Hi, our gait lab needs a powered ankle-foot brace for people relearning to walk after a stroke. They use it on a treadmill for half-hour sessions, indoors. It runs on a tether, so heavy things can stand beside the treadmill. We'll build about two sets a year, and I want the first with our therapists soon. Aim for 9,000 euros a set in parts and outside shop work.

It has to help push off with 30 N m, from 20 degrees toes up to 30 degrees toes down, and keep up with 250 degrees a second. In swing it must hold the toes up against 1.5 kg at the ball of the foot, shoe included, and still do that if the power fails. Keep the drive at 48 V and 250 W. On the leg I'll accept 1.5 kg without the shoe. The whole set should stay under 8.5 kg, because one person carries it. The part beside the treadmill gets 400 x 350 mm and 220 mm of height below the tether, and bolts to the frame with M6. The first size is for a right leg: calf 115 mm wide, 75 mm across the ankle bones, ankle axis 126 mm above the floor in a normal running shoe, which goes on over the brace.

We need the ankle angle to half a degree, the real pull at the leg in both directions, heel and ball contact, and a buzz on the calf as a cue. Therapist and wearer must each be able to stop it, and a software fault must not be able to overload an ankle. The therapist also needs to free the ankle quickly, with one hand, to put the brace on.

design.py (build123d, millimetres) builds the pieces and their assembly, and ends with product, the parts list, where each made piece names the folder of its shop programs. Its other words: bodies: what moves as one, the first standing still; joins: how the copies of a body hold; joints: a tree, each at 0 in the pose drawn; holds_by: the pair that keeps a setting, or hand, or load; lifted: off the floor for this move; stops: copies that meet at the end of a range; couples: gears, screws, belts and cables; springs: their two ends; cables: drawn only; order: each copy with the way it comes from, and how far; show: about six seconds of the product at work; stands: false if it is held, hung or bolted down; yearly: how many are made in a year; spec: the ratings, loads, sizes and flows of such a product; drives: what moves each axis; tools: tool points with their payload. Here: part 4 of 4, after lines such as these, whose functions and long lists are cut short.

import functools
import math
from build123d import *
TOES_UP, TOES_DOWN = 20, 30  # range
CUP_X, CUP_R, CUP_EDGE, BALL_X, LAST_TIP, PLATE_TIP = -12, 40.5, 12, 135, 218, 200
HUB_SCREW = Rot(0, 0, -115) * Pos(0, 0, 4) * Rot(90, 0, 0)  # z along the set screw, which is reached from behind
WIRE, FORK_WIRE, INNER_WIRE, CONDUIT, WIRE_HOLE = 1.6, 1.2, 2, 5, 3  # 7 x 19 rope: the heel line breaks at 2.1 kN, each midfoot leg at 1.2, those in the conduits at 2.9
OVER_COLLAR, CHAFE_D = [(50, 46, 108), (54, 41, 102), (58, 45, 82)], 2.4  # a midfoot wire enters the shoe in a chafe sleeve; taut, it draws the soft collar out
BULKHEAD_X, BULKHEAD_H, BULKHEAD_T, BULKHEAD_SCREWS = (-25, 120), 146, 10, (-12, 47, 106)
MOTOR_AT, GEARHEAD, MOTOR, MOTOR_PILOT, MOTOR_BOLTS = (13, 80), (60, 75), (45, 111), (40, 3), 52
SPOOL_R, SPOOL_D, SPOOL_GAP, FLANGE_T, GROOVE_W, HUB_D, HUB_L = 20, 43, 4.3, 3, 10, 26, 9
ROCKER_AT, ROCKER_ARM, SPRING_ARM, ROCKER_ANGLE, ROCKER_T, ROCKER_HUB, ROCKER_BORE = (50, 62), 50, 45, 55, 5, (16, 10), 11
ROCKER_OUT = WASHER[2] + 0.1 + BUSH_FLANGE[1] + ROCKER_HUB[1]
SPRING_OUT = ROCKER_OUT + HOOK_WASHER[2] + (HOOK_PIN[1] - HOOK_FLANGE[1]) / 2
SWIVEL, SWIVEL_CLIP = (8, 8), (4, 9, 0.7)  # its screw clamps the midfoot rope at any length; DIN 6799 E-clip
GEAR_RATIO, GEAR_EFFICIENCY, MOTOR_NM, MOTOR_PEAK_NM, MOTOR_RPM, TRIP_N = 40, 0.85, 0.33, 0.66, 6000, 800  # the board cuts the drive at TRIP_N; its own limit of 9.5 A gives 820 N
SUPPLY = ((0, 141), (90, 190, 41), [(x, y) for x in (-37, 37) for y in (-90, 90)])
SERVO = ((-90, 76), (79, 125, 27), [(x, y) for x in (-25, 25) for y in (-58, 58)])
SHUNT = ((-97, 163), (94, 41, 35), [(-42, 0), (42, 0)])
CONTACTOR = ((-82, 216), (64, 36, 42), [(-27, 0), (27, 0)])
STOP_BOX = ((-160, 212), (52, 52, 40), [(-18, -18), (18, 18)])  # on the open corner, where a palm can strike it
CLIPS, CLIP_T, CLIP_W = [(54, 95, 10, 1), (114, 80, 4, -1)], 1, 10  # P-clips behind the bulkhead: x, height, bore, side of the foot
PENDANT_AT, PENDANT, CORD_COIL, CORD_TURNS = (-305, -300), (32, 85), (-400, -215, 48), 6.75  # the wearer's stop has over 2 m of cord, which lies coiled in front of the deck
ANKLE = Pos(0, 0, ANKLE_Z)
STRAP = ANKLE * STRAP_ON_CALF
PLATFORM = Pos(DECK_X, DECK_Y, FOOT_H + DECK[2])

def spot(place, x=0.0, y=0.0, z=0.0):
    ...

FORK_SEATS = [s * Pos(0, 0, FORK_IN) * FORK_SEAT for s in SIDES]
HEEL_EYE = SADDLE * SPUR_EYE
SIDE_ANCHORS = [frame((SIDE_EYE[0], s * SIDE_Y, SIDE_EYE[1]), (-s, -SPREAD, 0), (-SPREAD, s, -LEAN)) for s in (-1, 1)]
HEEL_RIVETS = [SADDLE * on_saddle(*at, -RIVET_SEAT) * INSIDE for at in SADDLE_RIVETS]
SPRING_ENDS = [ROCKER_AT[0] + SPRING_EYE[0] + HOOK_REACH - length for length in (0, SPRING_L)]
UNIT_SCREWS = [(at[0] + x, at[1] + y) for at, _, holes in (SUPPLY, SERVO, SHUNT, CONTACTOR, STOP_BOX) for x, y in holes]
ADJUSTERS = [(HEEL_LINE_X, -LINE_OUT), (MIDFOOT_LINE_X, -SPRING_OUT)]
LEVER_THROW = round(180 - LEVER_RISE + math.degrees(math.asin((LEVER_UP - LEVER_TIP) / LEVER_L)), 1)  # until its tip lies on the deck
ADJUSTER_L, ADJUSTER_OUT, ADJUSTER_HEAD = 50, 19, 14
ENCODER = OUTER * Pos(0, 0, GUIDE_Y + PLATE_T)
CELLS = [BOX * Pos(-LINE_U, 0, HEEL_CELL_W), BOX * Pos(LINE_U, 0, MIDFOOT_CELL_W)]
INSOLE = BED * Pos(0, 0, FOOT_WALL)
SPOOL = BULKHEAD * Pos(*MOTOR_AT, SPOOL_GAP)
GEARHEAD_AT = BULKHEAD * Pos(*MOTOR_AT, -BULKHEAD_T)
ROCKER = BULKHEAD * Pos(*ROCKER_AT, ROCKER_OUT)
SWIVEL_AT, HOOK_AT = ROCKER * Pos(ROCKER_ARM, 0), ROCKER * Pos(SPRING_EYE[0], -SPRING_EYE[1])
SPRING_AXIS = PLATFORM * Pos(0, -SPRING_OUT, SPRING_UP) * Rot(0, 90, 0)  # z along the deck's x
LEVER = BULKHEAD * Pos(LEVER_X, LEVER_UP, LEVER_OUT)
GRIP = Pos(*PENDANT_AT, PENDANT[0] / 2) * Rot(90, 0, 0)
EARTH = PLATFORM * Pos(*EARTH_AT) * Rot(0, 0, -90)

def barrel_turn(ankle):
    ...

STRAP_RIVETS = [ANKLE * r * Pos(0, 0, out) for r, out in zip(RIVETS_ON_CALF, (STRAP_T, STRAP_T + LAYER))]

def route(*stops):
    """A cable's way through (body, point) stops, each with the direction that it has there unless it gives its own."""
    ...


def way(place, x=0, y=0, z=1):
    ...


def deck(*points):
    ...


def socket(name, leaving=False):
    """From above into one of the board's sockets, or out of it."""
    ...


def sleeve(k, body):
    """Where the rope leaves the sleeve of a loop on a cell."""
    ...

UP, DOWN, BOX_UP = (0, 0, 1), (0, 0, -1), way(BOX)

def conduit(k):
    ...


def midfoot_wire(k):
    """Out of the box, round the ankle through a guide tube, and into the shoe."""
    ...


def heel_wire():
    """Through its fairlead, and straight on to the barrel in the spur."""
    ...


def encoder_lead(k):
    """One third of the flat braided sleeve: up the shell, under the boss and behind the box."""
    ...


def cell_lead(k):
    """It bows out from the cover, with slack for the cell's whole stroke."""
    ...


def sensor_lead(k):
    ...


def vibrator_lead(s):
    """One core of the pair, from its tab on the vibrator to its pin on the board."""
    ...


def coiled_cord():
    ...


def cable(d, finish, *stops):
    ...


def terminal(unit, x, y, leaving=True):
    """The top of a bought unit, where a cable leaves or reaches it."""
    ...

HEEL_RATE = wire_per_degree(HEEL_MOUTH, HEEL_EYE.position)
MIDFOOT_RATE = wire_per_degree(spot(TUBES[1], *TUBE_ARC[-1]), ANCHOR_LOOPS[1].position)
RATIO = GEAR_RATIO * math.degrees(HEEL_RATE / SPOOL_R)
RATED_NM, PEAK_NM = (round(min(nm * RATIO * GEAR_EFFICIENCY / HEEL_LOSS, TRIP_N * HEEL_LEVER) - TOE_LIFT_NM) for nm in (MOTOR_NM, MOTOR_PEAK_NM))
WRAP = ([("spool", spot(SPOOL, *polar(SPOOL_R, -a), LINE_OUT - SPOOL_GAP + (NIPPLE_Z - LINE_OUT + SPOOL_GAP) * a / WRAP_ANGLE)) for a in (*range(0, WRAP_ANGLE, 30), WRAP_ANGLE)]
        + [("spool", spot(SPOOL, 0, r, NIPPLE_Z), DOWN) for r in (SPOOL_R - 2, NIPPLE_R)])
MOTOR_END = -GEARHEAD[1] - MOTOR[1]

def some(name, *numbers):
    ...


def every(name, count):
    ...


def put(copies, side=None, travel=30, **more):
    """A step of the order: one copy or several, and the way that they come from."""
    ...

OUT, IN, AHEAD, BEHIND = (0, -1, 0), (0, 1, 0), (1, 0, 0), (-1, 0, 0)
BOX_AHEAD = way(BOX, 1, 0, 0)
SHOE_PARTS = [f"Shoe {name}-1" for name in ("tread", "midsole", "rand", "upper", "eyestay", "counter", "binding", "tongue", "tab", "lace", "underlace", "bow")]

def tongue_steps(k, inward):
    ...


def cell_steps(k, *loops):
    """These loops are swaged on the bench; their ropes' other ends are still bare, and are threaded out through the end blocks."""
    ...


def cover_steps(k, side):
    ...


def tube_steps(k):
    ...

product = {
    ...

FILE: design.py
    "joins": [
        *[[f"Hinge bush-{k}", f"Hinge tongue-{k}", "press"] for k in (1, 2)], ["Hinge bush-3", "Outer bracket-1", "glue"], ["Rocker bush-1", "Rocker-1", "press"], ["Rocker bush-2", "Spring post-1", "press"],
        ["Heel fairlead-1", "Bottom block-1", "press"], ["Midfoot fairlead-1", "Bottom block-1", "press"], *[[f"Tube nose-{k}", f"Guide tube-{(k + 1) // 2}", "press"] for k in (1, 2, 3, 4)],
        ["Pin clip-1", "Encoder shaft-1", "snap"], ["Pin clip-2", "Pivot pin-1", "snap"], ["Swivel clip-1", "Swivel clamp-1", "snap"],
        *[[f"Tongue standoff-{k}", f"Hinge tongue-{(k + 1) // 2}", "press"] for k in (1, 2, 3, 4)],
        *[[f"Encoder insert-{k}", "Outer bracket-1", "press"] for k in (1, 2)],  # they are melted in
        ["Guide tube-1", "Outer bracket-1", "glue"], ["Guide tube-2", "Inner guide-1", "glue"],
        ["Encoder plug-1", "Encoder pin-1", "press"],  # four sprung sockets, each pushed on its own pin
        ["Heat-shrink-1", "Harness tape-1", "glue"], ["Harness tape-1", "Outer bracket-1", "glue"],  # the tape's own adhesive
        *[[rivet, piece, "stake"] for rivet in every("Heel rivet", len(HEEL_RIVETS)) for piece in ("Foot shell-1", "Heel saddle-1")],
        *[[f"Midfoot rivet-{k}", piece, "stake"] for k in (1, 2, 3, 4) for piece in ("Foot shell-1", f"Midfoot anchor-{(k + 1) // 2}")],
        *[[f"Thimble rivet-{k}", piece, "stake"] for k in (1, 2) for piece in ("Foot shell-1", f"Rope thimble-{k}")],
        *[[f"Cover rib-{k}", f"Box cover-{k}", "glue"] for k in (1, 2)],
        *[[loop, eye, "linked"] for loop, eye in zip(("Tether loop-1", "Wire loop-1", "Tether loop-2", "Fork loop-1", "Ball end-1", *every("Midfoot loop", 2)), (*every("Cell eye", 4), "Heel barrel-1", *every("Rope thimble", 2)))],
        ["Nipple-1", "Spool-1", "linked"], *[[tape, "Calf strap-1", "sew"] for tape in every("Hook tape", 2)],
        ["Pad backing-1", "Calf strap-1", "sew"], ["Shin pad-1", "Pad backing-1", "glue"],
        *[[f"Ankle pad-{k}", f"Hinge tongue-{k}", "glue"] for k in (1, 2)], *[[f"Bone pad-{k}", f"Hinge fork-{k}", "glue"] for k in (1, 2)],
        ["Boss pad-1", "Boss insert-1", "glue"], ["Calf liner-1", "Boss pad-1", "glue"], ["Vibrator-1", "Boss insert-1", "glue"],
        ["Heel filler-1", "Heel saddle-1", "glue"], *[["Heel liner-1", rivet, "glue"] for rivet in every("Heel rivet", len(HEEL_RIVETS))],  # these pads are self-adhesive, and hold on the rivets' heads
        *[[f"Side pad-{k}", rivet, "glue"] for k in (1, 2) for rivet in (f"Thimble rivet-{k}", *some("Midfoot rivet", 2 * k - 1, 2 * k))],
        ["Insole-1", "Foot shell-1", "rests"], *[[f"Foot sensor-{k}", "Insole-1", "glue"] for k in (1, 2)],
        *[[foot, "Deck-1", "glue"] for foot in every("Rubber foot", 4)],
    ],
    "joints": [
        {"name": "ankle", "type": "hinge", "on": "calf", "moves": "foot", "at": ANKLE.position, "axis": IN, "range": [-TOES_UP, TOES_DOWN], "lifted": True},
        *[{"name": name, "type": "slide", "on": "calf", "moves": name, "at": cell.position, "axis": BOX_UP, "range": sorted([-TOES_UP * rate, TOES_DOWN * rate])}
          for name, cell, rate in zip(("heel cell", "midfoot cell"), CELLS, (HEEL_RATE, MIDFOOT_RATE))],
        {"name": "heel barrel", "type": "hinge", "on": "foot", "moves": "heel barrel", "at": HEEL_EYE.position, "axis": IN, "range": [barrel_turn(TOES_DOWN), barrel_turn(-TOES_UP)], "holds_by": "load"},  # the rope turns it
        {"name": "spool", "type": "hinge", "on": "calf", "moves": "spool", "at": SPOOL.position, "axis": IN},
        {"name": "rocker", "type": "hinge", "on": "calf", "moves": "rocker", "at": ROCKER.position, "axis": IN},
        {"name": "release", "type": "hinge", "on": "calf", "moves": "release lever", "at": LEVER.position, "axis": IN, "range": [0, LEVER_THROW]},
    ],
    "stops": [{"joint": "release", "at": at, "between": ["Release lever-1", "Deck-1"]} for at in (0, LEVER_THROW)],
    "couples": [  # the lines' levers change with the angle; these are their means over the range
        {"follows": "heel cell", "drive": "ankle", "ratio": HEEL_RATE, "cable": True},
        {"follows": "midfoot cell", "drive": "ankle", "ratio": MIDFOOT_RATE, "cable": True},
        {"follows": "spool", "drive": "heel cell", "ratio": math.degrees(1 / SPOOL_R), "cable": True},
        {"follows": "rocker", "drive": "midfoot cell", "ratio": math.degrees(1 / ROCKER_ARM), "cable": True},
    ],
    "drives": [{"joint": "ankle", "by": ["Motor-1", "Output shaft-1"], "rated": RATED_NM, "peak": PEAK_NM, "speed": round(MOTOR_RPM * 6 / RATIO), "brake": False}],
    "tools": [{"on": "Foot shell-1", "at": spot(INSOLE, BALL_X), "payload_kg": 1.5}],  # the wearer's foot in swing
    "springs": [{"copy": "Return spring-1", "from": ["rocker", spot(SPRING_AXIS, z=SPRING_ENDS[0])], "to": ["release lever", spot(SPRING_AXIS, z=SPRING_ENDS[1])]}],
    # Rails: 48 V 12.5 A from the power supply; 5 V 0.5 A from the converter on the interface board.
    # Motor: servo drive (10 A, limited to 9.5, which caps the heel line near the trip whatever the cells read), fed through the contactor; its phases by the 6 mm cable, its Hall sensors and encoder by the 4 mm one.
    # The drive hands the spool's count to the controller, which zeroes it and the ankle's encoder with the wearer standing still.
    # Earth: from the inlet to the supply's case, and by the green lead to the deck's own screw. The mains fuse is in the inlet.
    # Braking shunt: across the drive's 48 V. There is no brake: without power the heel line yields, and the spring holds the toes up against a dropped foot, until the release lever is thrown.
    # Stop buttons: both in series with the contactor's coil, the controller's transistor and that of the safety latch, so any one cuts the drive. No two plugs on the board are alike.
    # Safety latch: it drops, without the controller, at power-up, when the stop loop opens, when the pull on either cell reaches 800 N, which reads as 900, or when any core of a cell's lead breaks or shorts to a rail.
    # It also drops when a cell reads 50 N less than on a slack rope: its bridge is set off zero, so a short between its signal cores reads 100 N less.
    # Restart: only by the board's reset button, and then a fresh edge from the controller; pulling out a stop button starts nothing.
    # Load cells: a bridge amplifier each. Ankle encoder: counter inputs, by the braided sleeve. Foot sensors: dividers. Vibrator: a transistor. All 5 V, by the tether.
    "cables": [
        *[cable(CONDUIT, "black rubber", *conduit(k)) for k in (0, 1)],
        cable(INNER_WIRE, "stainless steel", sleeve(0, "heel cell"), *conduit(0), *deck((*ADJUSTERS[0], BULKHEAD_H - ADJUSTER_L + ADJUSTER_OUT)), *WRAP),
        cable(INNER_WIRE, "stainless steel", sleeve(2, "midfoot cell"), *conduit(1), *deck((*ADJUSTERS[1], BULKHEAD_H - ADJUSTER_L + ADJUSTER_OUT)),
              *[("rocker", spot(SWIVEL_AT, 0, y, SPRING_OUT - ROCKER_OUT), DOWN) for y in (SWIVEL[0] / 2, -SWIVEL[0] - 6)]),
        cable(WIRE, "stainless steel", *heel_wire()),
        *[cable(FORK_WIRE, "stainless steel", *midfoot_wire(k)) for k in (0, 1)],
        *[{"d": CHAFE_D, "finish": "black plastic", "through": route(*midfoot_wire(k))[-4:]} for k in (0, 1)],
        {"d": 1.9, "finish": "white plastic", "through": route(*midfoot_wire(0))[2:8]},
        *[cable(3.8, "#3a3a3d fabric", *encoder_lead(k)) for k in (-1, 0, 1)],
        *[cable(2.5, "black rubber", *cell_lead(k)) for k in (0, 1)],
        *[{"d": 3.4, "finish": "#c4c4bc plastic", "through": route(*cell_lead(k))[:2]} for k in (0, 1)],
        *[cable(1.5, "black rubber", *sensor_lead(k)) for k in (0, 1)],
        *[cable(1, colour, *vibrator_lead(s)) for s, colour in ((-1, "red rubber"), (1, "black rubber"))],
        cable(3, "green rubber", terminal(SUPPLY, 22, 88), *deck((42, 229, 56), (56, 229, 16)), ("calf", spot(EARTH, 0, -16, 2), AHEAD)),
        cable(5, "red rubber", terminal(SUPPLY, -18, 86), *deck((-45, 220, 68)), terminal(CONTACTOR, 10, -6, False)),
        cable(5, "red rubber", terminal(CONTACTOR, -10, -6), *deck((-106, 165, 72)), terminal(SERVO, -28, 42, False)),
        cable(4, "black rubber", terminal(SERVO, 0, 48), *deck((-80, 140, 54)), terminal(SHUNT, 28, -6, False)),
        cable(6, "black rubber", terminal(SERVO, 28, 20), *deck((-52, 145, 72)), ("calf", spot(GEARHEAD_AT, -MOTOR[0] / 2, 0, MOTOR_END + 12), AHEAD)),
        cable(4, "grey rubber", terminal(SERVO, 28, -10), *deck((-35, 145, 116)), ("calf", spot(GEARHEAD_AT, 0, MOTOR[0] / 2 - 2, MOTOR_END - 9), DOWN)),
        cable(3, "red rubber", terminal(SUPPLY, 6, 88), *deck((40, 222, 68)), *socket("supply")),
        cable(3, "grey rubber", *socket("contactor", True), *deck((10, 232, 86)), terminal(CONTACTOR, 0, 10, False)),
        cable(4, "grey rubber", *socket("drive", True), *deck((75, 165, 120), (-35, 85, 138)), terminal(SERVO, 0, -45, False)),
        cable(4, "yellow rubber", *socket("operator stop", True), *deck((58, 96, 100), (5, 106, 114), (-110, 120, 78), (-158, 150, 36)), ("calf", spot(PLATFORM, STOP_BOX[0][0] + 2, STOP_BOX[0][1] - STOP_BOX[1][1] / 2, 25), IN)),
        cable(4, "yellow rubber", *socket("wearer stop", True), *deck((110, 58, 54), (114, 28, 54)), *[("calf", spot(PLATFORM, CLIPS[1][0], BULKHEAD_T + CLIP_T + 2, CLIPS[1][1] + z), UP) for z in (-CLIP_W, CLIP_W)],
              *deck((126, 14, 110), (140, 0, 80), (138, -35, 15), (120, -75, -10)), *coiled_cord(), ("calf", (PENDANT_AT[0] - 22, PENDANT_AT[1] + 125, 30)), ("calf", spot(GRIP, z=-PENDANT[1]), OUT)),
    ],

    "order": [  # every screw on the leg, the cells' eyes, and the motor's, spool's and rocker's screws go in with threadlocker; those of the box covers and the encoder have a dry nylon patch instead
        put("Foot shell-1"),
        put("Heel saddle-1", BEHIND), *[put(f"Heel rivet-{k}", -way(r), 15) for k, r in enumerate(HEEL_RIVETS, 1)],
        put("Heel barrel-1", OUT, 20), put("Heel filler-1", BEHIND),
        *[step for k, a in enumerate(SIDE_ANCHORS, 1) for step in (
            put(f"Midfoot anchor-{k}", way(a)), put(some("Midfoot rivet", 2 * k - 1, 2 * k), -way(a), 15), put(f"Rope thimble-{k}", way(a)), put(f"Thimble rivet-{k}", -way(a), 15))],
        put(every("Foot sensor", 2), UP), put("Insole-1", UP, 100), put("Heel liner-1", AHEAD), *[put(f"Side pad-{k}", -way(a), 15) for k, a in enumerate(SIDE_ANCHORS, 1)],
        *[step for k, seat in enumerate(FORK_SEATS, 1) for step in (put(f"Hinge fork-{k}", -way(seat), 15), put([f"Truss screw-{k}", f"Fork screw-{k}"], way(seat)))],
        {"group": "calf", "steps": [
            {"group": "bottom", "steps": [put("Bottom block-1"), put("Heel fairlead-1", -BOX_UP), put("Midfoot fairlead-1", -BOX_UP)]},
            put("Front wall-1"), put("Top block-1", -BOX_AHEAD), put("@bottom", -BOX_AHEAD), put(every("Wall screw", 4), BOX_AHEAD),
            put("Calf shell-1", BOX_AHEAD), put("Boss insert-1", BOX_AHEAD, 150), put(every("Boss screw", 3), -BOX_AHEAD, 50),
            put("Box wall-1", -BOX_AHEAD), put(some("Wall screw", 5, 6, 7, 8), -BOX_AHEAD),
            {"group": "far cover", "steps": cover_steps(2, OUT)}, put("@far cover", IN), put(some("Cover screw", 5, 6, 7, 8), IN),
            {"group": "heel cell", "steps": cell_steps(1)}, put("@heel cell", OUT, 40), {"group": "midfoot cell", "steps": cell_steps(2, "Fork loop-1")}, put("@midfoot cell", OUT, 40),
            put("Clamp base-1", BOX_UP), put(every("Base screw", 2), BOX_UP), put(every("Ferrule", 2), BOX_UP),
            put("Clamp cap-1", BOX_UP), put(every("Clamp bolt", 2), IN), put(every("Clamp nut", 2), OUT),
            {"group": "outer tongue", "steps": tongue_steps(1, IN)}, put("@outer tongue", IN, 15), {"group": "inner tongue", "steps": tongue_steps(2, OUT)}, put("@inner tongue", OUT, 15),
            put("Vibrator-1", BOX_AHEAD, 150), put("Boss pad-1", BOX_AHEAD, 150), put("Calf liner-1", UP, 90),
            {"group": "buckle", "steps": [put("Buckle-1"), put("Buckle tab-1", along="Buckle-1")]}, put("@buckle", IN),
            {"group": "strap", "steps": [put("Calf strap-1"), put("Hook tape-1", DOWN), put("Hook tape-2", UP)]}, put("@strap", in_place="threaded"),
            *[put(copy, way(place)) for k, place in enumerate(STRAP_RIVETS) for copy in (f"Rivet burr-{k + 1}", ("Strap rivet-1", "Tab rivet-1")[k])],
            put("Pad backing-1", way(STRAP), 80), put("Shin pad-1", way(STRAP), 90)]},
        put("@calf", UP, 40), put("Encoder shaft-1", OUT, 40), put("Pivot pin-1", IN), put(every("Pin screw", 2), BEHIND, 15), put(every("Pin clip", 2), DOWN, 9),
        {"group": "bracket", "steps": [put("Outer bracket-1"), put(every("Encoder insert", 2), OUT)]}, put("@bracket", OUT), put(some("Bracket screw", 1, 2), OUT), put("Hinge bush-3", OUT),
        put("Inner guide-1", IN), put(some("Bracket screw", 3, 4), IN),
        {"group": "outer tube", "steps": tube_steps(1)}, put("@outer tube", OUT), {"group": "inner tube", "steps": tube_steps(2)}, put("@inner tube", IN),
        # Rigging, with the ankle at neutral. The heel rope's bare end goes up through barrel and fairlead, and is swaged at its cell, in the open box
        put("Ball end-1", in_place="threaded"), put("Wire loop-1", in_place="threaded"),
        put(every("Midfoot loop", 2), in_place="wound"),  # the two bare legs go down through the guide tubes and their sleeves, and are swaged round the thimbles
        {"group": "near cover", "steps": cover_steps(1, IN)}, put("@near cover", OUT), put(every("Cover screw", 4), OUT),
        put(["Encoder-1", "Code wheel-1", *every("Encoder pin", 5)], OUT), put(every("Encoder screw", 2), OUT), put("Hub screw-1", way(ENCODER * HUB_SCREW), 20),
        put("Encoder plug-1", UP, 70), put("Heat-shrink-1", OUT), put("Harness tape-1", OUT),  # the tube is slid on along the leads and shrunk there
        put("Ankle pad-1", IN, 20), put("Ankle pad-2", OUT, 20), put("Bone pad-1", IN, 20), put("Bone pad-2", OUT, 20),
        put(SHOE_PARTS, in_place="tied"),  # one bought shoe, pulled on over the foot shell and laced
        {"group": "platform", "steps": [
            put("Deck-1"), put(every("Rubber foot", 4), DOWN), put("Bulkhead-1", UP),
            {"group": "post", "steps": [put("Spring post-1"), put("Rocker bush-2", IN)]}, put("@post", UP), put(every("Deck screw", 5), DOWN),
            put(["Power supply-1", "Servo drive-1", "Braking shunt-1", "Contactor-1"], UP, 50), put(["Stop box-1", "Stop knob-1"], UP, 50), put(every("Unit screw", len(UNIT_SCREWS)), UP, 50),
            put("Earth lug-1", UP, 50), put("Earth screw-1", UP, 50), put(["Tether clip-1", "Cord clip-1"], IN), put(every("Clip screw", 2), IN),
            put(every("Board spacer", 6), UP), put("Interface board-1", UP), put(every("Board screw", 2), UP),
            put(every("Cover spacer", 4), UP), put("Board cover-1", UP), put(every("Stack screw", 4), UP, 40),
            put(["Gearhead-1", "Motor-1", "Output shaft-1"], IN, 60), put(every("Motor screw", 4), OUT),
            put("Key-1", AHEAD, 10), put("Rope keeper-1", OUT, 35), put(every("Keeper screw", 2), OUT), put("Spool-1", OUT), put("Spool screw-1", AHEAD, 15), put("Nipple-1", OUT),
            {"group": "rocker", "steps": [put("Rocker-1"), put("Rocker bush-1", IN), put("Swivel clamp-1", OUT), put("Swivel clip-1", AHEAD, 10), put("Hook washer-1", OUT), put("Thimble-1", OUT), put("Hook pin-1", OUT)]},
            put("Shoulder washer-1", OUT), put("@rocker", OUT), put("Shoulder screw-1", OUT),
            {"group": "beam", "steps": [put("Conduit beam-1"), put(every("Adjuster nut", 2), UP), put(every("Adjuster", 2), UP, 60), put(some("Adjuster nut", 3, 4), DOWN)]},
            put("@beam", OUT, 40), put(every("Beam screw", 2), IN),
            {"group": "lever", "steps": [put("Release lever-1"), put("Crank spacer-1", IN), put("Thimble-2", IN), put("Crank screw-1", IN)]},
            put("Shoulder washer-2", UP), put("@lever", UP, 50), put("Shoulder screw-2", OUT), put("Return spring-1", OUT),  # it is hooked on slack, with the lever open
            put("Guard-1", OUT), put(every("Guard screw", 2), OUT)]},
        put("@platform", BEHIND, 50), put(["Stop grip-1", "Grip knob-1"], UP), put("Tether tape-1", in_place="wound"),
    ],
    "show": [{"move": {"ankle": ankle, "heel barrel": barrel_turn(ankle)}, "seconds": seconds} for ankle, seconds in ((-15, 1.2), (28, 0.8), (-5, 1), (-TOES_UP, 1), (TOES_DOWN, 0.9), (0, 1.1))],
    "stands": False,  # the wearer's leg holds the orthosis up; the platform stands on its rubber feet
    # The mass is an estimate: 1 kg worn, 0.3 kg of shoe and 5.4 kg of platform.
    "spec": {"grams": 6700, "volts": 48, "watts": 250, "loads": [{"joint": "ankle", "newton_metres": 30}]},
}
